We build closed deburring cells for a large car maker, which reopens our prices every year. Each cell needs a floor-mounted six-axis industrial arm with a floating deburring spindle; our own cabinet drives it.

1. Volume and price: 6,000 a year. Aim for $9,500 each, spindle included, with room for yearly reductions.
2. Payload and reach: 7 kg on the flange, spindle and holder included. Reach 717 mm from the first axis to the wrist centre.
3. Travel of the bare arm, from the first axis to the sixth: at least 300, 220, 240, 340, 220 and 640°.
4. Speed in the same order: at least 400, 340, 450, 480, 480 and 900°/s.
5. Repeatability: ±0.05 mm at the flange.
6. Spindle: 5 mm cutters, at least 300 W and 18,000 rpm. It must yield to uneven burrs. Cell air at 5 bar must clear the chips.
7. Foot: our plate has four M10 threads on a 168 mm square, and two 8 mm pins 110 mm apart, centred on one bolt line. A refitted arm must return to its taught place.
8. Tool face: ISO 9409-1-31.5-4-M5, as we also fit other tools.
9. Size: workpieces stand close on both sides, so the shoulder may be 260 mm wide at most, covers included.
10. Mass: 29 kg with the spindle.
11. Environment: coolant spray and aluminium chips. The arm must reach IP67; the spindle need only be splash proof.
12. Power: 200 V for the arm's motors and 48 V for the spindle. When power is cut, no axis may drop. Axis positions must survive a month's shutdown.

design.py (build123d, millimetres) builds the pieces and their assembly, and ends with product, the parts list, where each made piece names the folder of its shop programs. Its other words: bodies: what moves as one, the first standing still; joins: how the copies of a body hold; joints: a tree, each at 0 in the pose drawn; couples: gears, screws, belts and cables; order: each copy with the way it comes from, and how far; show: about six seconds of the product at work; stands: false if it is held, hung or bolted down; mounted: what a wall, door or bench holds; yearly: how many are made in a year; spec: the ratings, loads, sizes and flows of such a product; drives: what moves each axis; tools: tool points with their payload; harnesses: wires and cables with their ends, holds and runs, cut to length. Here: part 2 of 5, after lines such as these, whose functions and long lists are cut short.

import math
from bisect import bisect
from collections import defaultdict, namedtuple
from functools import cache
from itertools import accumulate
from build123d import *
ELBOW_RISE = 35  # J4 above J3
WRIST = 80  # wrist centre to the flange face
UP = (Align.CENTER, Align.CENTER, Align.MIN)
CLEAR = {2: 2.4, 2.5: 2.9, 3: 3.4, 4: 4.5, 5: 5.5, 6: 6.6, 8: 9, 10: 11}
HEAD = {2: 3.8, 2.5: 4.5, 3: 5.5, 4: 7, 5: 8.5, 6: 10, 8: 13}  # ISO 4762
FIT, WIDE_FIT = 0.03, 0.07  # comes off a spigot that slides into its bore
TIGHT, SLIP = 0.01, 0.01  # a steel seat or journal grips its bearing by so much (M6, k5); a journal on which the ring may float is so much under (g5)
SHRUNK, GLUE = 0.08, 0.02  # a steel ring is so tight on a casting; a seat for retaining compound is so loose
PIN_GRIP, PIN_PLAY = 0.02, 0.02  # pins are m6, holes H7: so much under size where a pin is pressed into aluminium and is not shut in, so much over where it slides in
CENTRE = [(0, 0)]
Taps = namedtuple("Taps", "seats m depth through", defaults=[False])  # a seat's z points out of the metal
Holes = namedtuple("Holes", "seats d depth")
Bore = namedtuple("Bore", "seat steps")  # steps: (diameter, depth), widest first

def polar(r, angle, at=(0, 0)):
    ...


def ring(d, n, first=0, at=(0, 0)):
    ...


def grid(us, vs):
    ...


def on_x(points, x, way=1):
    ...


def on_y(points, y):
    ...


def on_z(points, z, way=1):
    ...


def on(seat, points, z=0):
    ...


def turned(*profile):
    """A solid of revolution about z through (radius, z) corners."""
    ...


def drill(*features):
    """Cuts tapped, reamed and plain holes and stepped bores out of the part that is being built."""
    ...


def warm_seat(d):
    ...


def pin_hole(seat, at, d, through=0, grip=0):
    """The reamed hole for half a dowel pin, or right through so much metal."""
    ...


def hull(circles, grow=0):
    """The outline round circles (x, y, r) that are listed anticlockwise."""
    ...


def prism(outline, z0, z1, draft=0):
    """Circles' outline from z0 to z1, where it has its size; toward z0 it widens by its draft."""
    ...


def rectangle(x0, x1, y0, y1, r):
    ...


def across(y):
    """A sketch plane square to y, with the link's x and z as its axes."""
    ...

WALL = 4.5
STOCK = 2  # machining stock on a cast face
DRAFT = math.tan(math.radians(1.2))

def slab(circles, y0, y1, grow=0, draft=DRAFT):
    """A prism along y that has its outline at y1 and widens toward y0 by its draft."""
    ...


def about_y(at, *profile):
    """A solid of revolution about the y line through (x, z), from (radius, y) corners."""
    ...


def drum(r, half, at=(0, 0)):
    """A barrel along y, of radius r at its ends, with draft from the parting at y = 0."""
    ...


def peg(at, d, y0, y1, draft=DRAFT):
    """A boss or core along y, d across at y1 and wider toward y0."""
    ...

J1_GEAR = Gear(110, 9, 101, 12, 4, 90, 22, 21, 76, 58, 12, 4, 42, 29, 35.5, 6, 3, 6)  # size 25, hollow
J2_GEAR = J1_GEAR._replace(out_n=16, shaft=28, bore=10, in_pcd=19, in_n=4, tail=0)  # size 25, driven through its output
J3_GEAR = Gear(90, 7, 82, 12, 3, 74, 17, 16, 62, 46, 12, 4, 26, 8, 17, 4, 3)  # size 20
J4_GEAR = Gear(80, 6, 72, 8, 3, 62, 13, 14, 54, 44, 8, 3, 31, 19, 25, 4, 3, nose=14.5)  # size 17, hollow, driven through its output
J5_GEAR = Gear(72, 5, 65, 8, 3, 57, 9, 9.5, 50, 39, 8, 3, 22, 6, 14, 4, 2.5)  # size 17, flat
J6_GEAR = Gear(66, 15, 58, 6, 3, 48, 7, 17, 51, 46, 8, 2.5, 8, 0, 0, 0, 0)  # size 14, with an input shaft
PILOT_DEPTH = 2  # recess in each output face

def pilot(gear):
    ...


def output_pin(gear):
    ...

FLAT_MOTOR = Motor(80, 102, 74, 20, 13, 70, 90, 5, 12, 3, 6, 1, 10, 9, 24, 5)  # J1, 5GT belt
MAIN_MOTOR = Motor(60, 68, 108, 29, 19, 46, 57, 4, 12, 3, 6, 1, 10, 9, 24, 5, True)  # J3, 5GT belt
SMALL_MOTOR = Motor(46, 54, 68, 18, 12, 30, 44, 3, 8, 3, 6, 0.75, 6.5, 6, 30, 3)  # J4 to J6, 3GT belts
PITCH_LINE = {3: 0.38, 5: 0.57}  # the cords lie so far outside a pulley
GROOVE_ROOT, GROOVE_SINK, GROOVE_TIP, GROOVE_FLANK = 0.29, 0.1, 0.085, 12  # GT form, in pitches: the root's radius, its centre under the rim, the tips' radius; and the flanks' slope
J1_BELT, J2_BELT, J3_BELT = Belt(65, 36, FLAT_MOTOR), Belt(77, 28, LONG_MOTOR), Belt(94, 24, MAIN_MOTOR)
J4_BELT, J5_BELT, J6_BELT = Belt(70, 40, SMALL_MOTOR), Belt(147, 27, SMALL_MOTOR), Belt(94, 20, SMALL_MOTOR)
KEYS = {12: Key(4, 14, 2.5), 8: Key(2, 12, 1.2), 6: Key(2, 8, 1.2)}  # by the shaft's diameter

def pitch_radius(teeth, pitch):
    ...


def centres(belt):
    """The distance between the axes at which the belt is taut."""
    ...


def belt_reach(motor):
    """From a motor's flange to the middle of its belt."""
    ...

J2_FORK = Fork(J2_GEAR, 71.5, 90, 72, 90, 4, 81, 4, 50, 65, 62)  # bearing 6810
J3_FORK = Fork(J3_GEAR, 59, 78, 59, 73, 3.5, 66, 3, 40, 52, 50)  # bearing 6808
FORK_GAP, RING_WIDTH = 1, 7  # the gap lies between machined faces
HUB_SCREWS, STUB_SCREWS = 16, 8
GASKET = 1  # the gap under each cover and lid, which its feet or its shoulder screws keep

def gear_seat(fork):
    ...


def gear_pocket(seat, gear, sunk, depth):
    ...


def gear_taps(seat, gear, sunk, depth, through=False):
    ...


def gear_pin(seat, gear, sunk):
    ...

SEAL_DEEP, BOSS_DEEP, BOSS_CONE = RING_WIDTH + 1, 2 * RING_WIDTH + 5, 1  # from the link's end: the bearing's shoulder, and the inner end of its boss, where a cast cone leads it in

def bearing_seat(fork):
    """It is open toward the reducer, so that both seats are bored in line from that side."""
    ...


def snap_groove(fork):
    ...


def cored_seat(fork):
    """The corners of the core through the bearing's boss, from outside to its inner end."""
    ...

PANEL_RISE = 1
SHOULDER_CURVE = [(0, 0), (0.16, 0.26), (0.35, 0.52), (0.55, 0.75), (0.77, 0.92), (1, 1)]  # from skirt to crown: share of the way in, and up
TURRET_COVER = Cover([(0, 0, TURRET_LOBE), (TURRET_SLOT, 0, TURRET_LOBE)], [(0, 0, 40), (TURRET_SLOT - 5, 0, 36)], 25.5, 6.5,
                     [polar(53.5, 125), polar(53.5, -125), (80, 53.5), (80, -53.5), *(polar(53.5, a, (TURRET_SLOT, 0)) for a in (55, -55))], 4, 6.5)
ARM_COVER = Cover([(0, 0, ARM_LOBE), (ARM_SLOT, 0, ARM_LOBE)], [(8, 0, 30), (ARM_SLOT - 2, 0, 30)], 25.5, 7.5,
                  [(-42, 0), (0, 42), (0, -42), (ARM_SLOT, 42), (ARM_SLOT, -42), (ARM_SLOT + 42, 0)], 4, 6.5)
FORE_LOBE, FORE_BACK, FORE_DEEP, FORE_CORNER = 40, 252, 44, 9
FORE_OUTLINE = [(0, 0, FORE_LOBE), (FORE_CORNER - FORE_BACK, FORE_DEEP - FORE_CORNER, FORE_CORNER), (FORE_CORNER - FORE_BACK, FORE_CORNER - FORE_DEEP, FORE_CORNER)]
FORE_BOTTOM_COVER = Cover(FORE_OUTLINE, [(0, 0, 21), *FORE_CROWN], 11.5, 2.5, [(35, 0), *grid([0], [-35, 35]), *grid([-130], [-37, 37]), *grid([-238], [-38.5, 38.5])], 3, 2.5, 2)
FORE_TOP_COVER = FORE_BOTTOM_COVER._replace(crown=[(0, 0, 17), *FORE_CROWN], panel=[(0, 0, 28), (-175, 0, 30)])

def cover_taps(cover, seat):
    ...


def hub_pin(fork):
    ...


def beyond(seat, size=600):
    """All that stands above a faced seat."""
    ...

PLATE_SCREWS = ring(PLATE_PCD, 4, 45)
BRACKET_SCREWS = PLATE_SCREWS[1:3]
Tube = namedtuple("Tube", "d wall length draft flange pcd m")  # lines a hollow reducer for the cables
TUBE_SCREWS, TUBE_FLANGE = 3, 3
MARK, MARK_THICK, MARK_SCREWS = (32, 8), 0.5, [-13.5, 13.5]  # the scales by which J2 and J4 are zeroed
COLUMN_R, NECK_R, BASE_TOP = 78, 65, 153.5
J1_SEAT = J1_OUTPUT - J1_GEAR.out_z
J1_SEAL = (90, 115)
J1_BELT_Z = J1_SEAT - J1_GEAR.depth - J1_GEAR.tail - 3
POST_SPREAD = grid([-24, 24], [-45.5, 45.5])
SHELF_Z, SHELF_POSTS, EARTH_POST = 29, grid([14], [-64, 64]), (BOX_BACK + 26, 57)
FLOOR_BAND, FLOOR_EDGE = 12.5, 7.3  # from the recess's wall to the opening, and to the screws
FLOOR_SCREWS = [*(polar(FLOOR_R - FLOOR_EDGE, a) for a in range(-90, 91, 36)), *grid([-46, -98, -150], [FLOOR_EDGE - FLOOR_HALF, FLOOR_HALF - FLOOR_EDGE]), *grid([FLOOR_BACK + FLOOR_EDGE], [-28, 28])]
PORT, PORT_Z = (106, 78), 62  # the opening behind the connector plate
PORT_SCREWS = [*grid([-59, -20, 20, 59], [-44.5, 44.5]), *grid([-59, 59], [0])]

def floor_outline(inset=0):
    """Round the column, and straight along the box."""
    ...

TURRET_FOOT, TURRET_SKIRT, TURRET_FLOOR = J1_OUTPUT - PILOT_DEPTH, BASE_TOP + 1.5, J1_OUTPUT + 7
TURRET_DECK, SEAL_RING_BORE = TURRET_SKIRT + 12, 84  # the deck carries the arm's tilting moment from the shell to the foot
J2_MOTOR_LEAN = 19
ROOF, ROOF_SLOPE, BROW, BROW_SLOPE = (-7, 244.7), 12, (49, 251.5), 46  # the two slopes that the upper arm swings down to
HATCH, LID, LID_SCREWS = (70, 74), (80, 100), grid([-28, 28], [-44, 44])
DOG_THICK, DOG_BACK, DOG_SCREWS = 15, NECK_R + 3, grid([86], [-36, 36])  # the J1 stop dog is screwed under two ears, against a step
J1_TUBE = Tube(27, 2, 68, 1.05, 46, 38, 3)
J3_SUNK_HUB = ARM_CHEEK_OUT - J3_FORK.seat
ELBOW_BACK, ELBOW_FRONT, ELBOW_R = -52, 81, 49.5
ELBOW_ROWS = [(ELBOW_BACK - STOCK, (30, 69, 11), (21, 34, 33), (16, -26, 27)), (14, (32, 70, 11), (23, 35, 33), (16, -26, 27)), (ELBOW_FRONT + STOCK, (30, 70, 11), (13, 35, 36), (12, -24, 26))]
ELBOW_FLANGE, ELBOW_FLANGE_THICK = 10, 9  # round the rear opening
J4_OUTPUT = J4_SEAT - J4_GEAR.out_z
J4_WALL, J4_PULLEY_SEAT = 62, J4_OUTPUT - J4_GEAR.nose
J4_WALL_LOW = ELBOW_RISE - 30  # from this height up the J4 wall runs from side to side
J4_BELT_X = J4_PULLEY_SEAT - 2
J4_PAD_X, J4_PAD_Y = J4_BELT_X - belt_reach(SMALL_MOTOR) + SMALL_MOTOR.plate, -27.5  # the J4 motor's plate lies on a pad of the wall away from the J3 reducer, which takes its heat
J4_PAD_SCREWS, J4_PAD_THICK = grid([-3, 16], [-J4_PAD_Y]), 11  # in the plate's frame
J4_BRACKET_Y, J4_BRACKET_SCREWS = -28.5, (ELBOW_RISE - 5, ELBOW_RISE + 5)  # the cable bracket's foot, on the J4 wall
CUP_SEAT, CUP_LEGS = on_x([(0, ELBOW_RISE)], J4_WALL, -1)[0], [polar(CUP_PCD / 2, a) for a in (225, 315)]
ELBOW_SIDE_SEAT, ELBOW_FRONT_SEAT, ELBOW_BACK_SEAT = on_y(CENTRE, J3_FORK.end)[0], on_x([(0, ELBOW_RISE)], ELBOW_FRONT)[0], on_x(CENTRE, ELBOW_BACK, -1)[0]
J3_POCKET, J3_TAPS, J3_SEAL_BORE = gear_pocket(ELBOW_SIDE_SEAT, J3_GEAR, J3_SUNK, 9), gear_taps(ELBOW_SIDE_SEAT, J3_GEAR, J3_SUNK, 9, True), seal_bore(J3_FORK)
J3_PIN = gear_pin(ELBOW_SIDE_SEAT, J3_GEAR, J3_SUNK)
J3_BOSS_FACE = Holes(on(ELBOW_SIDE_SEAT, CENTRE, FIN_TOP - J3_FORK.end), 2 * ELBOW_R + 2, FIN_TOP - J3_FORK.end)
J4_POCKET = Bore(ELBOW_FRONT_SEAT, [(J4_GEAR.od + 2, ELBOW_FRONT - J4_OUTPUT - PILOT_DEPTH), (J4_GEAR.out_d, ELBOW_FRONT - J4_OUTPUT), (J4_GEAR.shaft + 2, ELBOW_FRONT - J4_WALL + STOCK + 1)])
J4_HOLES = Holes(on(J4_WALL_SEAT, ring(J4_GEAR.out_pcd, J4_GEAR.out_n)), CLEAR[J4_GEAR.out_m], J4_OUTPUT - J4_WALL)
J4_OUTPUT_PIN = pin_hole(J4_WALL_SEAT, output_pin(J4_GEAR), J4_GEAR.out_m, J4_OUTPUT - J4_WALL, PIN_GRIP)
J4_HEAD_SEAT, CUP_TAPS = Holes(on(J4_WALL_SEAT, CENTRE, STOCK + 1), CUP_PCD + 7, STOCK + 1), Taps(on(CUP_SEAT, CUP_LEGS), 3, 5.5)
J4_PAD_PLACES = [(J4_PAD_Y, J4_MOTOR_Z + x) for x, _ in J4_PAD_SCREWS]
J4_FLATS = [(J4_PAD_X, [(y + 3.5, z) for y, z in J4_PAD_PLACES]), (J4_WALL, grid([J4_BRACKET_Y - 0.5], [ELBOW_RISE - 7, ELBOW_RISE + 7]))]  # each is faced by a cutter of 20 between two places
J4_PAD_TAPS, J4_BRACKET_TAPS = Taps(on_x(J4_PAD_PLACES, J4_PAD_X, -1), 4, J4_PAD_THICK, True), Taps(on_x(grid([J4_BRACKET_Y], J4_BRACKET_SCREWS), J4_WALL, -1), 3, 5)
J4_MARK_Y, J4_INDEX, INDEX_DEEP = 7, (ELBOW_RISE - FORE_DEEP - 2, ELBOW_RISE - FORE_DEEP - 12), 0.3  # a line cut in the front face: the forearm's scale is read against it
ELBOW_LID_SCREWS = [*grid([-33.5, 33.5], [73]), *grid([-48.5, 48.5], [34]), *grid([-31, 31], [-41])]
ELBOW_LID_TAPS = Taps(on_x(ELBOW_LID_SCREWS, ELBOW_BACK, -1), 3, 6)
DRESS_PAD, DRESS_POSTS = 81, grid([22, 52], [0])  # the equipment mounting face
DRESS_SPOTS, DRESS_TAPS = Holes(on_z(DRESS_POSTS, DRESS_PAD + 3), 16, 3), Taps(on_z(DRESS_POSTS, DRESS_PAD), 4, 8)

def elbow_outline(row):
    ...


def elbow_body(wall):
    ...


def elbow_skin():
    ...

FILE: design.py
@cache
def elbow_room():
    end, seat, inner = J3_FORK.end, gear_seat(J3_FORK), J4_WALL - STOCK
    with BuildPart() as room:
        add(elbow_body(WALL))
        add([beyond(ELBOW_BACK_SEAT * Pos(0, 0, -ELBOW_FLANGE_THICK)), beyond(ELBOW_FRONT_SEAT * Pos(0, 0, -6))], mode=Mode.SUBTRACT)
        add([peg((0, 0), 2 * ELBOW_R - 1, seat - 8, end, 0), peg((0, 0), J3_FORK.housing + 12, BOSS_DEEP - end, -end, 0),
             on_x([(0, ELBOW_RISE)], inner)[0] * Solid.make_cylinder(J4_GEAR.od / 2 + 6.5, 20), Pos(inner, -end, J4_WALL_LOW) * Solid.make_box(20, 2 * end, DRESS_PAD),
             Plane.YZ * prism(rectangle(-55, J4_PAD_Y + 6, J4_PAD_PLACES[0][1] - 7, J4_PAD_PLACES[1][1] + 7, 6), J4_PAD_X - STOCK, J4_PAD_X + J4_PAD_THICK),
             *(Pos(x, y, DRESS_PAD - 13) * Solid.make_cylinder(6, 15) for x, y in DRESS_POSTS)], mode=Mode.SUBTRACT)
        extrude(Plane.YZ.offset(ELBOW_BACK - 16) * hull(elbow_outline(ELBOW_ROWS[0]), -ELBOW_FLANGE), amount=ELBOW_FLANGE_THICK + 16, dir=(1, 0, 0))
        add(about_y((0, 0), *cored_seat(J3_FORK), (J3_FORK.housing / 2 + BOSS_CONE, 0), (J3_GEAR.body / 2 - STOCK, 0), (J3_GEAR.body / 2 - STOCK, seat + STOCK),
                    (J3_GEAR.od / 2 - 1.5, seat + STOCK), (J3_GEAR.od / 2 - 1.5, end + 20), (0, end + 20)))
        way, mouth, floor = J4_GEAR.shaft / 2 + 1 - STOCK, J4_GEAR.od / 2 + 1 - STOCK, J4_OUTPUT + PILOT_DEPTH + STOCK
        add(on_x([(0, ELBOW_RISE)], 0)[0] * turned((0, inner - 2), (way, inner - 2), (way, floor), (mouth, floor), (mouth, ELBOW_FRONT + 16), (0, ELBOW_FRONT + 16)))
    return room.part


def make_elbow_housing():
    with BuildPart() as elbow:
        add(elbow_skin())
        add(elbow_room(), mode=Mode.SUBTRACT)
        add([beyond(seat) for seat in (ELBOW_FRONT_SEAT, ELBOW_BACK_SEAT, J3_SEAL_BORE.seat)], mode=Mode.SUBTRACT)
        add([Plane.YZ * prism([(*at, 10) for at in ends], x - STOCK - 1, x) for x, ends in J4_FLATS], mode=Mode.SUBTRACT)
        drill(J3_BOSS_FACE, J4_HEAD_SEAT)
        drill(J3_POCKET, J3_SEAL_BORE, bearing_seat(J3_FORK), snap_groove(J3_FORK), J4_POCKET, DRESS_SPOTS)
        drill(J3_TAPS, J3_PIN, J4_HOLES, J4_OUTPUT_PIN, J4_PAD_TAPS, J4_BRACKET_TAPS, CUP_TAPS, ELBOW_LID_TAPS, DRESS_TAPS)
        line = [(J4_MARK_Y, z, 0.02) for z in J4_INDEX]
        add(Plane.YZ.offset(ELBOW_FRONT) * prism(line, 0.1, -INDEX_DEEP, 1), mode=Mode.SUBTRACT)
    return elbow.part


# ---------------------------------------------------------------- forearm
FORE_TOP, FORE_BOTTOM, FORE_GAP, FORE_PAD = 40, -45, 34, 41
SEAL_BOSS, SEAL_BOSS_R = 29, 37.5  # the top cheek reaches in so far, to hold the J5 lip seal
WEDGE = [(-97, 43), (-47, 10)]  # the fork's root, which clears the wrist's nose
FORE_FACE, FORE_WALL = -FORE_BACK, 19  # the back block holds the J4 reducer
FORE_ROOM = [(-57, 4, 5), (-99, 32, 5), (-242.5, 34.5, 5), (-242.5, -34.5, 5), (-99, -32, 5), (-57, -4, 5)]
J5_MOTOR_X, J6_MOTOR_X = -centres(J5_BELT), -centres(J6_BELT)
RIB_SCREW, RIB_SUNK, BRIDGE_SUNK = 30.5, 8, 6  # the motor plates and the tie bridge lie on ribs, below the rims; the ribs take the motors' heat
J5_BELT_Y, J6_BELT_Y = FORE_BOTTOM + RIB_SUNK - belt_reach(SMALL_MOTOR), FORE_TOP - RIB_SUNK + belt_reach(SMALL_MOTOR)
# A web in the parting plane joins the two walls and takes the payload's shear; it is open for the motors and the wires
WEB_WINDOWS = [*(rectangle(x - 26.5, x + 26.5, -25.5, 25.5, 12) for x in (J5_MOTOR_X, J6_MOTOR_X)), rectangle(-240, -214, -12, 12, 11), [(-140.5, -22, 6.5), (-140.5, -14, 6.5)]]
J4_TUBE = Tube(17, 1.5, 55, 0.6, 40, 0, 0)  # its flange is shut in behind the reducer
WRIST_BEARING, J5_SEAL = (40, 50, 6), (40, 47, 4)  # 6708
FORE_TOP_SEAT, FORE_BOTTOM_SEAT, FORE_BACK_SEAT = on_y(CENTRE, FORE_TOP)[0], on_y(CENTRE, FORE_BOTTOM)[0], on_x(CENTRE, FORE_FACE, -1)[0]
J4_BORE = Bore(FORE_BACK_SEAT, [(J4_GEAR.body, J4_GEAR.depth + 0.2), (J4_TUBE.flange + 0.2, J4_GEAR.depth + TUBE_FLANGE + 0.2)])
FORE_TUBE_HOLE = Holes([FORE_BACK_SEAT], 22, FORE_WALL + 3)
J4_TAPS, J4_PIN = gear_taps(FORE_BACK_SEAT, J4_GEAR, 0, 7.5), gear_pin(FORE_BACK_SEAT, J4_GEAR, 0)
J5_RECESS = 5
J5_BORE = Bore(FORE_BOTTOM_SEAT, [(J5_GEAR.out_pcd + 8, J5_RECESS), (pilot(J5_GEAR), 14)])
J5_HOLES = Holes(on(FORE_BOTTOM_SEAT, ring(J5_GEAR.out_pcd, J5_GEAR.out_n), -J5_RECESS), CLEAR[J5_GEAR.out_m], 9)
PULL_DOWEL, PULL_SUNK, PULL_TAP = (5, 10), 4, Taps(on_z(CENTRE, 0), 3, 5)  # J5's pin slides in through the cheek, lies shut in under the bush, and is drawn out again by its thread
J5_OUTPUT_PIN = pin_hole(FORE_BOTTOM_SEAT * Pos(0, 0, -J5_RECESS), output_pin(J5_GEAR), PULL_DOWEL[0] + PIN_PLAY, 9)
WRIST_BEARING_BORE = Bore(FORE_TOP_SEAT, [(warm_seat(WRIST_BEARING[1]), WRIST_BEARING[2]), (J5_SEAL[1], FORE_TOP - SEAL_BOSS + STOCK + 1)])
RIB_PLACES = [(J5_MOTOR_X, FORE_BOTTOM, RIB_SUNK), (J6_MOTOR_X, FORE_TOP, RIB_SUNK), (J5_MOTOR_X, FORE_TOP, BRIDGE_SUNK)]
RIB_SPOTS = [Holes(on_y(grid([x], [1 - RIB_SCREW, RIB_SCREW - 1]), y), 16, sunk) for x, y, sunk in RIB_PLACES]
RIB_TAPS = [Taps(on_y(grid([x], [-RIB_SCREW, RIB_SCREW]), y - math.copysign(sunk, y)), 4, 9) for x, y, sunk in RIB_PLACES]
MARK_SEAT, MARK_PAD = on_z([(-244, -J4_MARK_Y)], FORE_DEEP + 0.2)[0], rectangle(-7, 7, -20, 20, 6)  # a flat for the J4 zero mark
FORE_MARK_TAPS = Taps(on(MARK_SEAT, grid([0], MARK_SCREWS)), 2, 4.5)
CHEEK_SCREWS, WALL_SCREWS = FORE_TOP_COVER.screws[:3], FORE_TOP_COVER.screws[3:]
FORE_COVER_TAPS = [Taps(on(FORE_TOP_SEAT, CHEEK_SCREWS), 3, 6.5), Taps(on(FORE_TOP_SEAT, WALL_SCREWS), 3, 6.5), cover_taps(FORE_BOTTOM_COVER, FORE_BOTTOM_SEAT)]


def fork_width(half, high):
    """All that lies between two cheeks which open upward from z = 0 by their draft."""
    return prism(rectangle(-200, 200, -half - high * DRAFT, half + high * DRAFT, 1), 0, high, -DRAFT)


@cache
def fore_gap():
    """The upper half of the gap in the fork, less the pads for the wrist."""
    (x0, z0), (x1, z1) = WEDGE
    high, front = z0 + 30, FORE_LOBE + 30
    with BuildPart(mode=Mode.PRIVATE) as gap:
        with BuildSketch(across(0)):
            Polygon((x1 + 0.5, 0), (front, 0), (front, high), (x0 - (high - z0) * (x1 - x0) / (z0 - z1), high), (x1, z1), align=None)
            fillet(vertices().filter_by(lambda v: abs(v.X - x1) < 0.1), 14)
        extrude(amount=FORE_TOP, both=True)
        add(fork_width(FORE_GAP + 0.6, high), mode=Mode.INTERSECT)
        fillet([e for e in gap.edges() if abs(e.center().Y) > FORE_GAP and 0.5 < e.center().Z < high - 1 and e.center().X < 0], 4)
        add([peg((0, 0), 2 * FORE_PAD - 3, -FORE_TOP, 0, 0) - fork_width(FORE_GAP - 2.5, high),
             about_y((0, 0), (0, 0), (SEAL_BOSS_R - 0.5, 0), (SEAL_BOSS_R - 0.5, SEAL_BOSS - STOCK), (FORE_LOBE - 0.5, FORE_GAP + 3), (0, FORE_GAP + 3)) - fork_width(SEAL_BOSS - 2.5, high)], mode=Mode.SUBTRACT)
    return gap.part


@cache
def fore_skin():
    with BuildPart() as skin:
        outline = [FORE_OUTLINE[0], *((x - STOCK, z, r) for x, z, r in FORE_OUTLINE[1:])]
        add(slab(outline, 0, FORE_TOP + STOCK))
        add(slab(outline, 0, FORE_BOTTOM - STOCK, (FORE_TOP + FORE_BOTTOM) * DRAFT))
        add([fore_gap(), fore_gap().mirror(Plane.XY)], mode=Mode.SUBTRACT)
    return skin.part


@cache
def fore_room():
    reach, pad = STOCK + 1 - FORE_BOTTOM, rectangle(-260, FORE_FACE + FORE_WALL + 0.5, -FORE_DEEP, FORE_DEEP, 2)
    ribs = [[(x, side * (RIB_SCREW + 1), 5.2), (x, side * FORE_DEEP, 5.2)] for x, side in grid((J5_MOTOR_X, J6_MOTOR_X), (1, -1))]
    with BuildPart() as room:
        add([slab(FORE_ROOM, side * reach, side * WALL / 2) for side in (1, -1)])
        add([slab(window, side * WALL, 0) for window in WEB_WINDOWS for side in (1, -1)])
        add([*(drum(4, reach + 1, at) for at in WALL_SCREWS[:2]), *(slab(outline, 0, side * (reach + 1)) for outline in (pad, *ribs) for side in (1, -1))], mode=Mode.SUBTRACT)
    return room.part


def fore_pocket():
    """The cored room for the J4 reducer."""
    r = J4_GEAR.body / 2 - STOCK
    return FORE_BACK_SEAT * turned((0, STOCK - J4_GEAR.depth), (r, STOCK - J4_GEAR.depth), (r, STOCK + 4), (0, STOCK + 4))


def make_forearm():
    with BuildPart() as forearm:
        add(fore_skin())
        add(fore_room(), mode=Mode.SUBTRACT)
        add([*map(beyond, (FORE_TOP_SEAT, FORE_BOTTOM_SEAT, FORE_BACK_SEAT)), peg((0, 0), 2 * FORE_PAD, -FORE_GAP, SEAL_BOSS, 0), MARK_SEAT * prism(MARK_PAD, 0, 2)], mode=Mode.SUBTRACT)
        drill(J4_BORE, J5_BORE, WRIST_BEARING_BORE, *RIB_SPOTS)
        drill(FORE_TUBE_HOLE, J4_TAPS, J4_PIN, J5_HOLES, J5_OUTPUT_PIN, FORE_MARK_TAPS, *RIB_TAPS, *FORE_COVER_TAPS)
    return forearm.part


# ---------------------------------------------------------------- wrist body
WRIST_LOW, WRIST_HIGH, WRIST_R, WRIST_NECK, NOSE_R, NOSE = -30, SEAL_BOSS - FORK_GAP, 40.5, 37.5, 33, 52
NOSE_ROOT, NOSE_COLLAR, NOSE_BLEND = 31.5, 44, 6
WRIST_SEAM, GEAR_ROOF = -17, 18  # a fine step runs round the barrel; the gear room ends under the sleeve's screws
MITRE_BACK, SLEEVE_PILOT, SLEEVE_PCD, NOSE_BEARING = 22, 24, 30, (8, 22, 7)
J5_SEAT = J5_GEAR.out_z - FORE_GAP
WRIST_LOW_SEAT, WRIST_HIGH_SEAT, NOSE_SEAT = on_y(CENTRE, WRIST_LOW)[0], on_y(CENTRE, WRIST_HIGH)[0], on_x(CENTRE, NOSE)[0]
J5_POCKET, J5_TAPS = gear_pocket(WRIST_LOW_SEAT, J5_GEAR, J5_SEAT - WRIST_LOW, J5_GEAR.depth + 1), gear_taps(WRIST_LOW_SEAT, J5_GEAR, J5_SEAT - WRIST_LOW, 6)
SLEEVE_BORE, SLEEVE_TAPS = Bore(WRIST_HIGH_SEAT, [(SLEEVE_PILOT, WRIST_HIGH - GEAR_ROOF + 1)]), Taps(on(WRIST_HIGH_SEAT, ring(SLEEVE_PCD, 4, 45)), 3, 6.5)
J6_POCKET, J6_TAPS = Bore(NOSE_SEAT, [(J6_GEAR.body, J6_GEAR.depth + 0.5), (NOSE_BEARING[1] + GLUE, 29)]), gear_taps(NOSE_SEAT, J6_GEAR, 0, 6)
J5_PIN, J6_PIN = gear_pin(WRIST_LOW_SEAT, J5_GEAR, J5_SEAT - WRIST_LOW), gear_pin(NOSE_SEAT, J6_GEAR, 0)
WRIST_FACES = [Holes([seat * Pos(0, 0, 7)], 2 * WRIST_R + 3, 7) for seat in (WRIST_LOW_SEAT, WRIST_HIGH_SEAT)]
# The mitre gears dip in semi-fluid grease whichever way the wrist points: 55 cm3, in a room of 88. It is metered in at one plug while the other vents; the air that is left takes up its swelling
GREASE_TAPS = Taps([Rot(0, turn, 0) * on_z([(0, 10)], WRIST_NECK + 0.7)[0] for turn in (180, 270)], 6, 7, True)


def nose_blend(r0, y0, r1, y1):
    """The blend from the nose into a band of the barrel."""
    flare, reach = (r1 - r0) / (y1 - y0), NOSE_R + 2 * NOSE_BLEND
    with BuildPart(mode=Mode.PRIVATE) as blend:
        add(about_y((0, 0), (0, -reach), (r0 - flare * (reach + y0), -reach), (r0 + flare * (reach - y0), reach), (0, reach)))
        add(on_x(CENTRE, 0)[0] * turned((0, 8), (NOSE_ROOT, 8), (NOSE_ROOT, NOSE), (0, NOSE)))
        fillet(edges().filter_by(GeomType.BSPLINE), NOSE_BLEND)
        add(slab(rectangle(12, NOSE_COLLAR + 1, -reach, reach, 1), y0, y1, draft=0), mode=Mode.INTERSECT)
    return blend.part


@cache
def wrist_skin():
    low, high = WRIST_LOW - STOCK, WRIST_HIGH + STOCK
    with BuildPart() as skin:
        add(about_y((0, 0), (0, low), (WRIST_R, low), (WRIST_R + 0.3, WRIST_SEAM), (WRIST_R + 0.7, WRIST_SEAM + 0.3), (WRIST_R + 1.1, 0), (WRIST_NECK + 1.5, 2), (WRIST_NECK + 0.7, 5), (WRIST_NECK, high), (0, high)))
        add(on_x(CENTRE, 0)[0] * turned((0, 8), (NOSE_ROOT, 8), (NOSE_ROOT, NOSE_COLLAR - 2), (NOSE_R, NOSE_COLLAR), (NOSE_R, NOSE + STOCK), (0, NOSE + STOCK)))
        add([nose_blend(WRIST_R, low, WRIST_R + 0.3 * low / (low - WRIST_SEAM), 0), nose_blend(WRIST_NECK + 0.7 * high / (high - 5), 0, WRIST_NECK, high)])
    return skin.part


@cache
def wrist_room():
    """The room for the mitre gears, with flutes between the reducer's screws that keep the wall even."""
    r, mouth, seat = J5_GEAR.body / 2 - STOCK, J5_GEAR.od / 2 - 1.5, J5_SEAT - STOCK
    with BuildPart() as room:
        add(about_y((0, 0), (0, WRIST_LOW - 5), (mouth, WRIST_LOW - 5), (mouth - 0.4, seat), (r, seat), (r - 1.2, GEAR_ROOF - 3), (r - 4, GEAR_ROOF), (0, GEAR_ROOF)))
        add([peg(at, 14, seat - 1, WRIST_HIGH - 5) for at in ring(51, J5_GEAR.n)[2:-1]])
    return room.part


def make_wrist_body():
    with BuildPart() as wrist:
        add(wrist_skin())
        add(wrist_room(), mode=Mode.SUBTRACT)
        add(beyond(NOSE_SEAT), mode=Mode.SUBTRACT)
        drill(*WRIST_FACES)
        drill(J5_POCKET, SLEEVE_BORE, J6_POCKET)
        drill(J5_TAPS, J5_PIN, SLEEVE_TAPS, J6_TAPS, J6_PIN, GREASE_TAPS)
    return wrist.part


# ---------------------------------------------------------------- side covers
def cover_body(cover, wall=0):
    """A cover's outside or, with a wall, the room under it: a skirt, then a shoulder that rounds into the crown."""
    def outline(share, z):
        circles = [[u + (v - u) * share for u, v in zip((x, y, r - wall - cover.skirt / 12), top)] for (x, y, r), top in zip(cover.rim, cover.crown)]
        return (Pos(0, 0, z) * hull(circles)).outer_wire()

    low, high = cover.skirt - 0.6 * wall, cover.height - wall
    with BuildPart(mode=Mode.PRIVATE) as body:
        add(Solid.make_loft([hull(cover.rim, -wall).outer_wire(), outline(0, low)], ruled=True))
        dome = Solid.make_loft([outline(share, low + (high - low) * rise) for share, rise in SHOULDER_CURVE])
        add(dome)
        if cover.panel:
            add(Pos(0, 0, PANEL_RISE) * dome & prism([(x, y, r - wall) for x, y, r in cover.panel], low + 2, high + PANEL_RISE + 1, 0.2))
    return body.part


def cover_bosses(cover):
    r = cover.m + 2.5
    return [Pos(x, y) * turned((0, 0), (r, 0), (r + cover.height / 15, cover.height), (0, cover.height)) for x, y in cover.screws]


def foot_radius(cover):
    return 0.9 * cover.m


def cover_feet(cover):
    """They bear on the casting, so that the screws clamp metal and the gasket isn't crushed. Feet and rim are milled in one set-up."""
    r, hole = foot_radius(cover), CLEAR[cover.m] / 2
    return [Pos(x, y) * turned((hole, -GASKET), (r, -GASKET), (r, 0), (hole, 0)) for x, y in cover.screws]


def cover_pockets(cover):
    r, hole = HEAD[cover.m] / 2 + 0.6, CLEAR[cover.m] / 2
    return [Pos(x, y) * turned((0, 0), (hole, 0), (hole + cover.seat / 20, cover.seat), (r, cover.seat), (r + cover.height / 18, cover.height + 1), (0, cover.height + 1)) for x, y in cover.screws]


@cache
def cover_room(cover_name):
    cover = COVERS[cover_name]
    return cover_body(cover, cover.wall).cut(*cover_bosses(cover))


@cache
def cover_outside(cover_name):
    cover = COVERS[cover_name]
    return cover_body(cover).cut(*cover_pockets(cover))


def side_cover(cover_name):
    with BuildPart() as cover:
        add(cover_outside(cover_name))
        add(cover_feet(COVERS[cover_name]))
        add(cover_room(cover_name), mode=Mode.SUBTRACT)
    return cover.part

COVERS = {"turret": TURRET_COVER, "arm": ARM_COVER, "forearm top": FORE_TOP_COVER, "forearm bottom": FORE_BOTTOM_COVER}


def make_turret_cover():
    return side_cover("turret")


def make_upper_arm_cover():
    return side_cover("arm")


def make_forearm_top_cover():
    return side_cover("forearm top")


def make_forearm_bottom_cover():
    return side_cover("forearm bottom")


# ---------------------------------------------------------------- turned pieces
Round = namedtuple("Round", "outside inside")  # (radius, z) corners, each from the low end up
BREAK = 0.4
HUB_FLOOR, PULLEY_FLOOR, PULLEY_HUB, LIP = 6, 5, 3.2, PILOT_DEPTH - 0.2


def stepped(z, steps, way=1, lead=BREAK):
    """The corners of an outside (way 1) or a bore (way -1) through steps (diameter, up to z), with a lead-in on each proud edge."""
    corners = []
    for k, (d, top) in enumerate(steps):
        low, high = (d > 0 and (not 0 <= n < len(steps) or way * (d - steps[n][0]) > 0) for n in (k - 1, k + 1))
        corners += [(d / 2 - way * lead, z), (d / 2, z + lead)] if low else [(d / 2, z)]
        corners += [(d / 2, top - lead), (d / 2 - way * lead, top)] if high else [(d / 2, top)]
        z = top
    return corners


def spun(shape):
    return turned(*shape.outside, *shape.inside[::-1])


def hub_depth(fork):
    return fork.seat - gear_seat(fork) - fork.gear.out_z


def hub_shape(fork):
    gear, floor = fork.gear, -hub_depth(fork)
    return Round(stepped(floor - LIP, [(pilot(gear) - FIT, floor), (fork.spigot - WIDE_FIT, 0), (fork.flange, fork.thick)]),
                 stepped(floor - LIP, [(gear.shaft + 2, floor + HUB_FLOOR), (gear.out_pcd + HEAD[gear.out_m] + 1.5, fork.thick)], -1))


def stub_shape(fork):
    end, cheek_face = fork.end - fork.seat - SEAL_DEEP - RING_WIDTH, fork.end + FORK_GAP - fork.seat
    return Round(stepped(end, [(fork.tube - SLIP, cheek_face), (fork.spigot - WIDE_FIT, 0), (fork.flange, fork.thick)], lead=0.8),
                 stepped(end, [(fork.tube - 7, cheek_face + 4), (fork.spigot - 7, fork.thick)], -1, 1))


def flange_holes(fork, n):
    return Holes(on_z(ring(fork.pcd, n, 180 / n), fork.thick), CLEAR[fork.m], fork.thick)


def hub_holes(fork):
    return Holes(on_z(ring(fork.gear.out_pcd, fork.gear.out_n), HUB_FLOOR - hub_depth(fork)), CLEAR[fork.gear.out_m], HUB_FLOOR)


def hub_pins(fork):
    """The holes for the pin in the cheek, and for the one in the reducer's output."""
    return pin_hole(Pos(0, 0, fork.thick), hub_pin(fork), fork.m, fork.thick), pin_hole(Pos(0, 0, HUB_FLOOR - hub_depth(fork)), output_pin(fork.gear), fork.gear.out_m, HUB_FLOOR, PIN_GRIP)


def jacking_taps(fork):
    """They hold the stub's liner; two longer screws push the stub out by them."""
    return Taps(on_z(ring(fork.pcd, 2), fork.thick), fork.m, fork.thick, True)


def drive_hub(fork):
    with BuildPart() as hub:
        add(spun(hub_shape(fork)))
        drill(flange_holes(fork, HUB_SCREWS), hub_holes(fork), *hub_pins(fork))
    return hub.part


def hollow_stub(fork):
    with BuildPart() as stub:
        add(spun(stub_shape(fork)))
        drill(flange_holes(fork, STUB_SCREWS), jacking_taps(fork))
    return stub.part


def make_j2_drive_hub():
    return drive_hub(J2_FORK)


def make_j3_drive_hub():
    return drive_hub(J3_FORK)


def make_j2_hollow_stub():
    return hollow_stub(J2_FORK)


def make_j3_hollow_stub():
    return hollow_stub(J3_FORK)


SEAL_RING = TURRET_SKIRT - TURRET_FOOT  # the J1 seal's hard track, on the turret's foot
SEAL_RING_SHAPE = Round(stepped(0, [(J1_SEAL[0], SEAL_RING)], lead=0.8), stepped(0, [(SEAL_RING_BORE, SEAL_RING)], -1))
BUSH_FLANGE = 2  # the bush centres the J5 reducer's output in the cheek, and lies under the heads of its screws
BUSH_SHAPE = Round(stepped(FORE_BOTTOM + J5_RECESS + FORE_GAP - LIP, [(pilot(J5_GEAR) - FIT, 0), (J5_GEAR.out_pcd + 7, BUSH_FLANGE)]),
                   stepped(FORE_BOTTOM + J5_RECESS + FORE_GAP - LIP, [(J5_GEAR.shaft + 2, BUSH_FLANGE)], -1))
BUSH_HOLES = Holes(on_z(ring(J5_GEAR.out_pcd, J5_GEAR.out_n), BUSH_FLANGE), CLEAR[J5_GEAR.out_m], BUSH_FLANGE)


def make_j1_seal_ring():
    return spun(SEAL_RING_SHAPE)


def make_j5_pilot_bush():
    with BuildPart() as bush:
        add(spun(BUSH_SHAPE))
        drill(BUSH_HOLES)
    return bush.part


# A driven pulley seats on its reducer's input at z = 0, and its belt runs at z = reach.
Drive = namedtuple("Drive", "gear belt reach")
INPUT_SUNK = 1  # a solid input lies so far under the output face
J1_DRIVE = Drive(J1_GEAR, J1_BELT, J1_SEAT - J1_GEAR.depth - J1_GEAR.tail - J1_BELT_Z)
J2_DRIVE = Drive(J2_GEAR, J2_BELT, hub_depth(J2_FORK) + INPUT_SUNK + belt_reach(MAIN_MOTOR))
J3_DRIVE = Drive(J3_GEAR, J3_BELT, hub_depth(J3_FORK) + INPUT_SUNK + J3_SUNK_HUB + belt_reach(MAIN_MOTOR))
J4_DRIVE = Drive(J4_GEAR, J4_BELT, J4_PULLEY_SEAT - J4_BELT_X)
J5_DRIVE = Drive(J5_GEAR, J5_BELT, INPUT_SUNK - FORE_GAP - J5_BELT_Y)


def rim_radius(teeth, pitch):
    return pitch_radius(teeth, pitch) - PITCH_LINE[pitch]


def hollow(gear):
    return gear.tail + gear.nose > 0


def rim_span(belt, middle):
    return middle - belt.motor.belt / 2 - 0.3, middle + belt.motor.belt / 2 + 0.3


def groove_side(teeth, pitch):
    """The +y side of the groove on x: its floor, the foot and the top of its flank, and where its rounded tip runs out into the rim."""
    rim, root, tip = rim_radius(teeth, pitch), GROOVE_ROOT * pitch, GROOVE_TIP * pitch
    centre, along, square = Vector(rim - GROOVE_SINK * pitch, 0), Vector(polar(1, GROOVE_FLANK)), Vector(polar(1, GROOVE_FLANK + 90))
    beside, reach = centre + square * (root + tip), rim - tip + 0.01
    flank = along * (math.sqrt(reach ** 2 - beside.dot(square) ** 2) - beside.dot(along))
    return centre - Vector(root, 0), centre + square * root, centre + square * root + flank, (beside + flank) * (1 + tip / reach)


def grooves(teeth, pitch, low, high):
    floor, foot, top, tip = groove_side(teeth, pitch)
    with BuildSketch(mode=Mode.PRIVATE) as groove:
        with BuildLine():
            TangentArc(floor, foot, tangent=(0, 1))
            Line(foot, top)
            TangentArc(top, tip, tangent=top - foot)
            Polyline(tip, tip + Vector(1, 0), (tip.X + 1, 0))
            mirror(about=Plane.XZ)
        make_face()
    cutter = Solid.extrude(Pos(0, 0, low) * groove.face(), (0, 0, high - low))
    return [Rot(0, 0, 360 * k / teeth) * cutter for k in range(teeth)]


def pulley_shape(drive):
    gear, pitch, (low, high) = drive.gear, drive.belt.motor.pitch, rim_span(drive.belt, drive.reach)
    rim = 2 * rim_radius(drive.belt.driven, pitch)
    if hollow(gear):  # a ring on the input's end
        return Round(stepped(low - PULLEY_HUB, [(rim - pitch, low), (rim, high)], lead=0.3), stepped(low - PULLEY_HUB, [(gear.shaft, 0), (gear.bore, high)], -1, 0.3))
    return Round(stepped(-3, [(gear.bore - FIT, 0), (gear.shaft, low), (rim, high)], lead=0.3), stepped(-3, [(0, PULLEY_FLOOR), (gear.shaft - 3, high)], -1, 0.3))


def pulley_holes(drive):
    gear = drive.gear
    top = rim_span(drive.belt, drive.reach)[1] if hollow(gear) else PULLEY_FLOOR
    return Holes(on_z(ring(gear.in_pcd, gear.in_n), top), CLEAR[gear.in_m], top)


def driven_pulley(drive):
    with BuildPart() as pulley:
        add(spun(pulley_shape(drive)))
        add(grooves(drive.belt.driven, drive.belt.motor.pitch, *rim_span(drive.belt, drive.reach)), mode=Mode.SUBTRACT)
        drill(pulley_holes(drive))
    return pulley.part


def make_j1_pulley():
    return driven_pulley(J1_DRIVE)


def make_j2_pulley():
    return driven_pulley(J2_DRIVE)


def make_j3_pulley():
    return driven_pulley(J3_DRIVE)


def make_j4_pulley():
    return driven_pulley(J4_DRIVE)


def make_j5_pulley():
    return driven_pulley(J5_DRIVE)


# The sleeve and the mitre shaft are drawn with z along J5, from the wrist centre.
SLEEVE_TOP, SLEEVE_GRIP, SHAFT_BEARING = FORE_TOP + 1.5, 4.5, (8, 16, 5)  # 688
MITRE_SEAL, MITRE_SEAL_Z = (8, 14, 4), MITRE_BACK + SHAFT_BEARING[2] + 1  # between the bearings; it keeps the gears' grease from the J6 belt
MITRE_BORE, MITRE_TIP, MITRE_SCREW, MITRE_KEY, SHAFT_FLAT = 6, 9, 17, 15.5, 0.5  # a key passes the torque; the set screw only keeps a gear or pulley from sliding
SLEEVE_JOURNAL, SLEEVE_COLLAR, COLLAR_Z = WRIST_BEARING[0] - SLIP, 43, FORE_TOP + 0.3  # the collar shuts the J5 bearing in, and leaves its inner ring room to float
SLEEVE_SHAPE = Round([*stepped(MITRE_BACK, [(SLEEVE_PILOT - FIT, WRIST_HIGH), (SLEEVE_JOURNAL, COLLAR_Z)], lead=0.6)[:-2], (SLEEVE_JOURNAL / 2, COLLAR_Z), *stepped(COLLAR_Z, [(SLEEVE_COLLAR, SLEEVE_TOP)], lead=0.3)],
                     stepped(MITRE_BACK, [(SHAFT_BEARING[1] - TIGHT, MITRE_BACK + SHAFT_BEARING[2]), (MITRE_SEAL[1], MITRE_SEAL_Z + MITRE_SEAL[2]),
                                          (MITRE_SEAL[1] - 1, SLEEVE_TOP - SHAFT_BEARING[2]), (SHAFT_BEARING[1] - TIGHT, SLEEVE_TOP)], -1, 0.3))
SLEEVE_POCKETS = Holes(on_z(ring(SLEEVE_PCD, 4, 45), SLEEVE_TOP), 6, SLEEVE_TOP - WRIST_HIGH - SLEEVE_GRIP)
SLEEVE_HOLES = Holes(SLEEVE_POCKETS.seats, CLEAR[3], SLEEVE_TOP - WRIST_HIGH)
J6_RIM = rim_span(J6_BELT, J6_BELT_Y)
MITRE_SHAFT_SHAPE = Round(stepped(MITRE_TIP, [(MITRE_BORE - 0.02, MITRE_BACK), (SHAFT_BEARING[0] + TIGHT / 2, SLEEVE_TOP), (10.4, J6_RIM[0]), (2 * rim_radius(J6_BELT.driven, SMALL_MOTOR.pitch), J6_RIM[1])], lead=0.3),
                          [(0, MITRE_TIP), (0, J6_RIM[1])])


def shaft_flat(d, low, high):
    """What is cut off a shaft's +x side, for a set screw."""
    return Pos(d / 2 - SHAFT_FLAT, -d / 2, low) * Solid.make_box(2, d, high - low)


def key_seat(d, middle):
    """The floor of the keyseat in a shaft's +y side; its x lies along the shaft."""
    return Location(Plane((0, d / 2 - KEYS[d].sunk, middle), x_dir=(0, 0, 1), z_dir=(0, 1, 0)))


def make_key(d):
    with BuildPart(mode=Mode.PRIVATE) as key:
        with BuildSketch():
            SlotOverall(KEYS[d].length, KEYS[d].width)
        extrude(amount=KEYS[d].width)
    return key.part


def keyway(d, low, high):
    """What is broached out of a hub's bore."""
    width, _, sunk = KEYS[d]
    return Pos(-width / 2, 0, low) * Solid.make_box(width, d / 2 - sunk + width + 0.2, high - low)


def make_wrist_sleeve():
    with BuildPart() as sleeve:
        add(spun(SLEEVE_SHAPE))
        drill(SLEEVE_POCKETS)
        drill(SLEEVE_HOLES)
    return sleeve.part


def make_mitre_shaft():
    with BuildPart() as shaft:
        add(spun(MITRE_SHAFT_SHAPE))
        add([*grooves(J6_BELT.driven, SMALL_MOTOR.pitch, *J6_RIM), shaft_flat(MITRE_BORE, MITRE_TIP, MITRE_BACK - 2), key_seat(MITRE_BORE, MITRE_KEY) * make_key(MITRE_BORE)], mode=Mode.SUBTRACT)
    return shaft.part


# Tool flange to ISO 9409-1-31.5-4-M5; its face lies at z = 0.
FLANGE_PCD, FLANGE_PILOT, FLANGE_RECESS, DOWEL = 31.5, 40, 20, 5
FLANGE_BACK, FLANGE_DISC = NOSE + J6_GEAR.out_z - WRIST, 5  # the screws are sunk in the disc, so that all 6 of the pilot are free
FLANGE_SCREWS, DOWEL_AT = ring(FLANGE_PCD, 4, 45), [(FLANGE_PCD / 2, 0)]
FLANGE_SHAPE = Round(stepped(FLANGE_BACK - LIP, [(pilot(J6_GEAR) - FIT, FLANGE_BACK), (J6_GEAR.od - 2, FLANGE_BACK + FLANGE_DISC), (FLANGE_PILOT - FIT, 0)]),
                     stepped(FLANGE_BACK - LIP, [(0, -4), (FLANGE_RECESS, 0)], -1))
FLANGE_TAPS, FLANGE_DOWEL = Taps(on_z(FLANGE_SCREWS, 0), 5, -FLANGE_BACK, True), Holes(on_z(DOWEL_AT, 0), DOWEL, -FLANGE_BACK)
FLANGE_HOLES = Holes(on_z(ring(J6_GEAR.out_pcd, J6_GEAR.out_n, 180 / J6_GEAR.out_n), FLANGE_BACK + FLANGE_DISC), CLEAR[J6_GEAR.out_m], FLANGE_DISC)
FLANGE_POCKETS = Holes(FLANGE_HOLES.seats, 5, J6_GEAR.out_m + 0.2)
FLANGE_PIN = pin_hole(Pos(0, 0, FLANGE_BACK + FLANGE_DISC) * Rot(0, 0, 180 / J6_GEAR.out_n), output_pin(J6_GEAR), J6_GEAR.out_m, FLANGE_DISC)
ADAPTER, ADAPTER_SKIRT = 6, 3
ADAPTER_SHAPE = Round(stepped(-ADAPTER_SKIRT, [(J6_GEAR.od, ADAPTER), (FLANGE_RECESS - FIT, ADAPTER + 3)]), stepped(-ADAPTER_SKIRT, [(FLANGE_PILOT, 0), (12, ADAPTER + 3)], -1))
ADAPTER_HOLES, ADAPTER_DOWEL = Holes(on_z(FLANGE_SCREWS, ADAPTER), CLEAR[5], ADAPTER), Holes(on_z(DOWEL_AT, ADAPTER), DOWEL + 0.1, ADAPTER)


def make_tool_flange():
    with BuildPart() as flange:
        add(spun(FLANGE_SHAPE))
        drill(FLANGE_POCKETS)
        drill(FLANGE_TAPS, FLANGE_DOWEL, FLANGE_PIN, FLANGE_HOLES)
    return flange.part


def make_tool_adapter():
    with BuildPart() as adapter:
        add(spun(ADAPTER_SHAPE))
        drill(ADAPTER_HOLES, ADAPTER_DOWEL)
    return adapter.part


# ---------------------------------------------------------------- cable tubes
def tube_shape(tube):
    r, bore, taper = tube.d / 2, tube.d / 2 - tube.wall, tube.length * math.tan(math.radians(tube.draft))
    return Round([(r - taper - BREAK, -tube.length), (r - taper, BREAK - tube.length), (r, 0), (tube.flange / 2, 0), (tube.flange / 2 - 0.1, TUBE_FLANGE)],
                 [(bore - taper, -tube.length), (bore, 0), (bore + 0.5, TUBE_FLANGE - 1.2), (bore + 1.8, TUBE_FLANGE)])


def tube_holes(tube):
    return Holes(on_z(ring(tube.pcd, TUBE_SCREWS), TUBE_FLANGE), CLEAR[tube.m], TUBE_FLANGE)


def cable_tube(tube):
    with BuildPart() as part:
        add(spun(tube_shape(tube)))
        if tube.pcd:
            drill(tube_holes(tube))
    return part.part


def make_j1_cable_tube():
    return cable_tube(J1_TUBE)


def make_j4_cable_tube():
    return cable_tube(J4_TUBE)


# A flared liner keeps the wires off each hollow stub. It seats on the stub's flange at z = 0.
LINER_WALL, LINER_PLAY, LINER_PROUD = 2, 0.3, 3


def stub_liner(fork):
    stub, ears, rim = stub_shape(fork).inside, ring(fork.pcd, 2), fork.pcd / 2 - HEAD[fork.m] / 2 - 2 * LINER_PLAY
    end, throat, flare = stub[0][1] - fork.thick - LINER_PROUD, stub[1][0] - LINER_PLAY, (fork.spigot - fork.tube) / 2
    tip = throat + end * DRAFT / 2
    with BuildPart() as liner:
        add([prism([(x, y, fork.m + 0.3), (0.8 * x, y, 2 * fork.m)], 0, TUBE_FLANGE, DRAFT) for x, y in ears])
        Cylinder(rim - 1, TUBE_FLANGE, align=UP, mode=Mode.SUBTRACT)
        with BuildSketch(Plane.XZ):
            Polygon((tip, end), (throat, 0), (rim, 0), (rim - 0.1, TUBE_FLANGE), (throat - LINER_WALL, TUBE_FLANGE), (tip - LINER_WALL, end), align=None)
            fillet(vertices().sort_by_distance((throat, 0))[0], flare)
            fillet(vertices().sort_by_distance((throat - LINER_WALL, TUBE_FLANGE))[0], flare + LINER_WALL)
            fillet(vertices().sort_by_distance((tip, end))[0], 0.8)
        revolve(axis=Axis.Z)
        drill(Holes(on_z(ears, TUBE_FLANGE), CLEAR[fork.m], TUBE_FLANGE))
    return liner.part


def make_j2_stub_liner():
    return stub_liner(J2_FORK)


def make_j3_stub_liner():
    return stub_liner(J3_FORK)


# A cup keeps the wires' loop behind J4 off the pulley and the belt. Its legs stand on z = 0, and the J4 tube ends just inside its floor.
CUP_R, CUP_LEG, CUP_FLOOR, CUP_WALL, CUP_DEEP = 25, 18, 2.5, 2.6, 33.5


def make_j4_cable_cup():
    floor, taper, hole = CUP_LEG + CUP_FLOOR, CUP_DEEP * DRAFT, J4_TUBE.d / 2 + 0.5
    with BuildPart() as cup:
        with BuildSketch(Plane.XZ):
            Polygon((hole, CUP_LEG), (CUP_R, CUP_LEG), (CUP_R - taper, floor + CUP_DEEP), (CUP_R - CUP_WALL + taper, floor + CUP_DEEP), (CUP_R - CUP_WALL, floor), (hole + 0.2, floor), align=None)
            fillet(vertices().sort_by_distance((CUP_R - CUP_WALL, floor))[0], 1.5)
            fillet(vertices().group_by(Axis.Y)[-1], 0.5)
        revolve(axis=Axis.Z)
        add([prism([(x, y, 3.6), (0.65 * x, 0.65 * y, 7)], CUP_LEG, floor, DRAFT) for x, y in CUP_LEGS])
        add([Pos(*at) * turned((0, 0), (3.6 - CUP_LEG * DRAFT, 0), (3.6, CUP_LEG), (0, CUP_LEG)) for at in CUP_LEGS])
        add([Pos(*at) * turned((0, 0), (CLEAR[3] / 2 - 0.1, 0), (CLEAR[3] / 2 + 0.1, floor), (0, floor)) for at in CUP_LEGS], mode=Mode.SUBTRACT)
    return cup.part


# ---------------------------------------------------------------- sheet pieces
# A blank lies in the xy plane. Its bends are square, on a radius of one thickness, and parallel to y: (x where it starts, 1 up or -1 down).
Sheet = namedtuple("Sheet", "t blank bends", defaults=[()])
K_FACTOR, TENSION = 0.38, 1  # TENSION: how far a motor plate slides each way


def allowance(t):
    return math.pi / 2 * (1 + K_FACTOR) * t


def rounded(corners, r):
    """An outline through corners (x, y), rounded by r, or (x, y, their own radius)."""
    arcs = []
    for before, (x, y, *own), after in zip([corners[-1], *corners], corners, [*corners[1:], corners[0]]):
        corner = Vector(x, y)
        back, ahead = ((Vector(other[:2]) - corner).normalized() for other in (before, after))
        reach = (own[0] if own else r) / math.tan(math.radians(back.get_angle(ahead)) / 2)
        arcs.append(Edge.make_tangent_arc(corner + back * reach, -back, corner + ahead * reach))
    return Face(Wire([edge for arc, following in zip(arcs, [*arcs[1:], arcs[0]]) for edge in (arc, Edge.make_line(arc @ 1, following @ 0))]))


def mirrored(half):
    """Corners on the -y side, anticlockwise, and their images."""
    return [*half, *[(x, -y, *r) for x, y, *r in half[::-1]]]


def pierced(outline, holes=(), slots=(), windows=()):
    """A blank with holes (places, diameter), slots along x (places, width) and windows."""
    with BuildSketch(mode=Mode.PRIVATE) as blank:
        add(outline)
        for places, d in holes:
            with Locations(*places):
                Circle(d / 2, mode=Mode.SUBTRACT)
        for places, d in slots:
            with Locations(*places):
                SlotCenterToCenter(2 * TENSION, d, mode=Mode.SUBTRACT)
        for window in windows:
            add(window, mode=Mode.SUBTRACT)
    return blank.face()


def folded(sheet):
    def strip(x0, x1):
        return sheet.blank & Pos((x0 + x1) / 2, 0) * Face.make_rect(x1 - x0, 1000)

    t, seat, start = sheet.t, Location(), -500
    with BuildPart() as part:
        for x, way in sheet.bends:
            extrude(seat * strip(start, x), amount=t, dir=Plane(seat).z_dir)
            start, zone, centre = x + allowance(t), strip(x, x + allowance(t)).bounding_box(), t / 2 + 1.5 * t * way
            revolve(seat * Pos(x, zone.center().Y, t / 2) * Rot(0, 90, 0) * Face.make_rect(t, zone.size.Y), Axis((x, 0, centre), (0, -way, 0)).located(seat), 90)
            seat = seat * Pos(x, 0, centre) * Rot(0, -90 * way, 0) * Pos(-start, 0, -centre)
        extrude(seat * strip(start, 500), amount=t, dir=Plane(seat).z_dir)
    return part.part


def tie_neck(x, half, y=0):
    """The corners of a notch that keeps a cable tie in place, on a finger's -y edge."""
    return [(x - 3.5, y - half), (x - 2.5, y - half + 2), (x + 2.5, y - half + 2), (x + 3.5, y - half)]


def motor_holes(motor, clock=0):
    return [(CENTRE, motor.pilot + 0.2), (ring(motor.pcd, 4, 45 + clock), CLEAR[motor.m])]


MOTOR_CLOCK = -J2_MOTOR_LEAN - ROOF_SLOPE  # on their plates, the J2 motor lies square to the turret's roof, and the J3 motor to the scoops


def j1_motor_plate():
    return Sheet(FLAT_MOTOR.plate, pierced(hull(rectangle(-41, 41, -52, 52, 8)), motor_holes(FLAT_MOTOR), [(POST_SPREAD, CLEAR[4])]))


def main_motor_plate():
    return Sheet(MAIN_MOTOR.plate, pierced(hull(rectangle(-34, 34, -34, 34, 10)), motor_holes(MAIN_MOTOR, MOTOR_CLOCK), [(PLATE_SCREWS, CLEAR[3])]))


def wrist_motor_plate():
    half = [(-23, -23, 8), (-13, -23), (-4.5, -RIB_SCREW - 6, 6), (4.5, -RIB_SCREW - 6, 6), (13, -23), (23, -23, 8)]
    return Sheet(SMALL_MOTOR.plate, pierced(rounded(mirrored(half), 3), motor_holes(SMALL_MOTOR), [(grid([0], [-RIB_SCREW, RIB_SCREW]), CLEAR[4])]))


def j4_motor_plate():
    (low, y), (high, _) = J4_PAD_SCREWS
    corners = [(-23, -23, 8), (23, -23, 8), (23, y + 5.5, 6), (low - 7, y + 5.5, 6), (low - 7, 23), (-23, 23, 8)]
    return Sheet(SMALL_MOTOR.plate, pierced(rounded(corners, 2), motor_holes(SMALL_MOTOR), [(J4_PAD_SCREWS, CLEAR[4])]))


THIN, THICK = 1.5, 2
# The elbow's cable bracket reaches back from the J4 wall, and its end turns up for a tie. Its x runs outward from its screws.
J4_BRACKET_SEAT = Location(Plane((J4_WALL, J4_BRACKET_Y, ELBOW_RISE), x_dir=(0, -1, 0), z_dir=(-1, 0, 0)))
J4_BRACKET_BEND, J4_TIE_BACK, J4_TIE_UP = 6, 62, 13


def elbow_cable_bracket():
    tie, screws = J4_BRACKET_BEND + allowance(THICK) + J4_TIE_BACK - 2 * THICK, [(0, z - ELBOW_RISE) for z in J4_BRACKET_SCREWS]
    neck = [(tie - v, u) for u, v in tie_neck(J4_TIE_UP, 6)]
    corners = [(-4.5, -10, 4), (20, -10, 8), (tie + 6, -1, 3), *neck, (tie + 6, J4_TIE_UP + 7), (tie - 6, J4_TIE_UP + 7), *((2 * tie - u, v) for u, v in neck[::-1]), (tie - 6, 7, 1.5), (20, 10, 8), (-4.5, 10, 4)]
    return Sheet(THICK, pierced(rounded(corners, 1), [(screws, CLEAR[3])]), [(J4_BRACKET_BEND, 1)])


OUTER_TIE, BRACKET_BEND, INNER_TIE = -56, 8, 30  # ties: along the cheek, and inward of it


def cable_bracket():
    (x, y), inner = BRACKET_SCREWS[0], BRACKET_BEND + allowance(THIN) + INNER_TIE - THIN
    half = [(OUTER_TIE - 8, -7), *tie_neck(OUTER_TIE, 7), (x - 5.5, -7, 3), (x - 5.5, -y - 5.5, 5), (x + 5.5, -y - 5.5, 5), (x + 5.5, -7, 3), *tie_neck(inner, 7), (inner + 8, -7)]
    return Sheet(THIN, pierced(rounded(mirrored(half), 1), [(BRACKET_SCREWS, CLEAR[3])]), [(BRACKET_BEND, -1)])


BRIDGE_TIE = 14


def tie_bridge():
    half = [(-6, -RIB_SCREW - 5.5, 5), (6, -RIB_SCREW - 5.5, 5), (6, -6, 2), *tie_neck(BRIDGE_TIE, 6), (BRIDGE_TIE + 7, -6)]
    return Sheet(THIN, pierced(rounded(mirrored(half), 1), [(grid([0], [-RIB_SCREW, RIB_SCREW]), CLEAR[4])]))


# The wires' coil round J1 rests on the shelf, and the backup board hangs under it. The shelf is drawn from below.
SHELF_SEAT = on_z(CENTRE, SHELF_Z, -1)[0]
SHELF_SCREWS, SHELF_TIE = [(x, -y) for x, y in SHELF_POSTS], (-34, -12)
SHELF_OUTLINE = [(*SHELF_SCREWS[1], 6), (0, 0, COLUMN_R - WALL - 4), (*SHELF_SCREWS[0], 6), (-39, 55, 6), (-39, -55, 6)]
BOARD, BOARD_AT, BOARD_SCREWS, BOARD_RISE, STANDOFF_D = (56, 44), (14, 20), grid([-24, 24], [-18, 18]), 6, 4.2
BOARD_POSTS = [(BOARD_AT[0] + x, BOARD_AT[1] + y) for x, y in BOARD_SCREWS]


def base_shelf():
    slots = [hull([(SHELF_TIE[0] + side, SHELF_TIE[1] + along, 1.5) for along in (-2.5, 2.5)]) for side in (-6, 6)]
    return Sheet(THICK, pierced(hull(SHELF_OUTLINE), [(SHELF_SCREWS, CLEAR[4]), (BOARD_POSTS, STANDOFF_D)], windows=slots))


# A runaway at full speed and reach, with 7 kg, brings 290 J to the J1 stop, motor included. The dog's tongue yields at 300 N m and has taken them when it has bent
# by 55 degrees; it can't pass between the pin and its own screws. Pin and castings bear its 9 to 13 kN, and the dog is then renewed.
DOG_TONGUE, DOG_ROOT, DOG_TIP, DOG_LOBE = 15, 85, 134, 9  # it meets the pin's sleeve 0.6 degrees past each end of the range
DOG_TAPS = Taps(on_z(DOG_SCREWS, DOG_THICK), 8, DOG_THICK, True)


def j1_stop_dog():
    x, y = DOG_SCREWS[0]
    half = [(DOG_BACK, y - DOG_LOBE, 4), (x + DOG_LOBE, y - DOG_LOBE, 8), (x + DOG_LOBE, y + 7, 8), (DOG_ROOT, y + 14, 4), (DOG_ROOT, -DOG_TONGUE / 2, 7), (DOG_TIP, -DOG_TONGUE / 2, 3)]
    return Sheet(DOG_THICK, rounded(mirrored(half), 2))


def make_j1_stop_dog():
    with BuildPart() as dog:
        add(folded(j1_stop_dog()))
        drill(DOG_TAPS)
    return dog.part


def make_backup_board():
    with BuildPart() as board:
        extrude(pierced(Face.make_rect(*BOARD), [(BOARD_SCREWS, 3.2)]), amount=1.6)
    return board.part


LID_SCREW, LID_SCREW_HEAD, LID_THREAD = 4, (7, 1.7), 4  # the shoulder seats on the casting, and sets the gasket's squeeze
LID_THICK = 3  # of the aluminium lids; the two steel ones are as stiff. Between their screws the squeeze stays over a quarter
# Lids close an opening on a gasket, with M3 shoulder screws: outline, opening and screws.
Lid = namedtuple("Lid", "t outline opening screws")
PORT_LID = Lid(THICK, hull(rectangle(-64.5, 64.5, -50, 50, 5)), hull(rectangle(-PORT[0] / 2, PORT[0] / 2, -PORT[1] / 2, PORT[1] / 2, 6)), PORT_SCREWS)
FLOOR_LID = Lid(LID_THICK, floor_outline(0.5), floor_outline(FLOOR_BAND), FLOOR_SCREWS)
TURRET_LID = Lid(THICK, hull(rectangle(-LID[0] / 2, LID[0] / 2, -LID[1] / 2, LID[1] / 2, 8)), hull(rectangle(-HATCH[0] / 2, HATCH[0] / 2, -HATCH[1] / 2, HATCH[1] / 2, 8)), LID_SCREWS)
ELBOW_LID_OUTLINE = [(y, -z, r) for y, z, r in elbow_outline(ELBOW_ROWS[0])[::-1]]
ELBOW_LID = Lid(LID_THICK, hull(ELBOW_LID_OUTLINE), hull(ELBOW_LID_OUTLINE, -ELBOW_FLANGE - 0.5), [(y, -z) for y, z in ELBOW_LID_SCREWS])
CASE_AT, CASE, SOCKET_AT, SOCKET, PANEL_SCREW = -22, 58, 32, (32, 58), 34  # battery case and cable socket
SOCKET_SCREWS = grid([-10, 10], [-PANEL_SCREW, PANEL_SCREW])
CASE_SCREWS = grid([-20, 20], [-PANEL_SCREW, PANEL_SCREW])
TOOL_SOCKET_AT, AIR_UNION_AT, PANEL_THREAD = (15, -57), (-15, -57), 12  # a tool's wires and air come out of the elbow lid
VENT_AT = (0, 25)  # the links' rooms are open to each other, and breathe through a membrane in the elbow lid
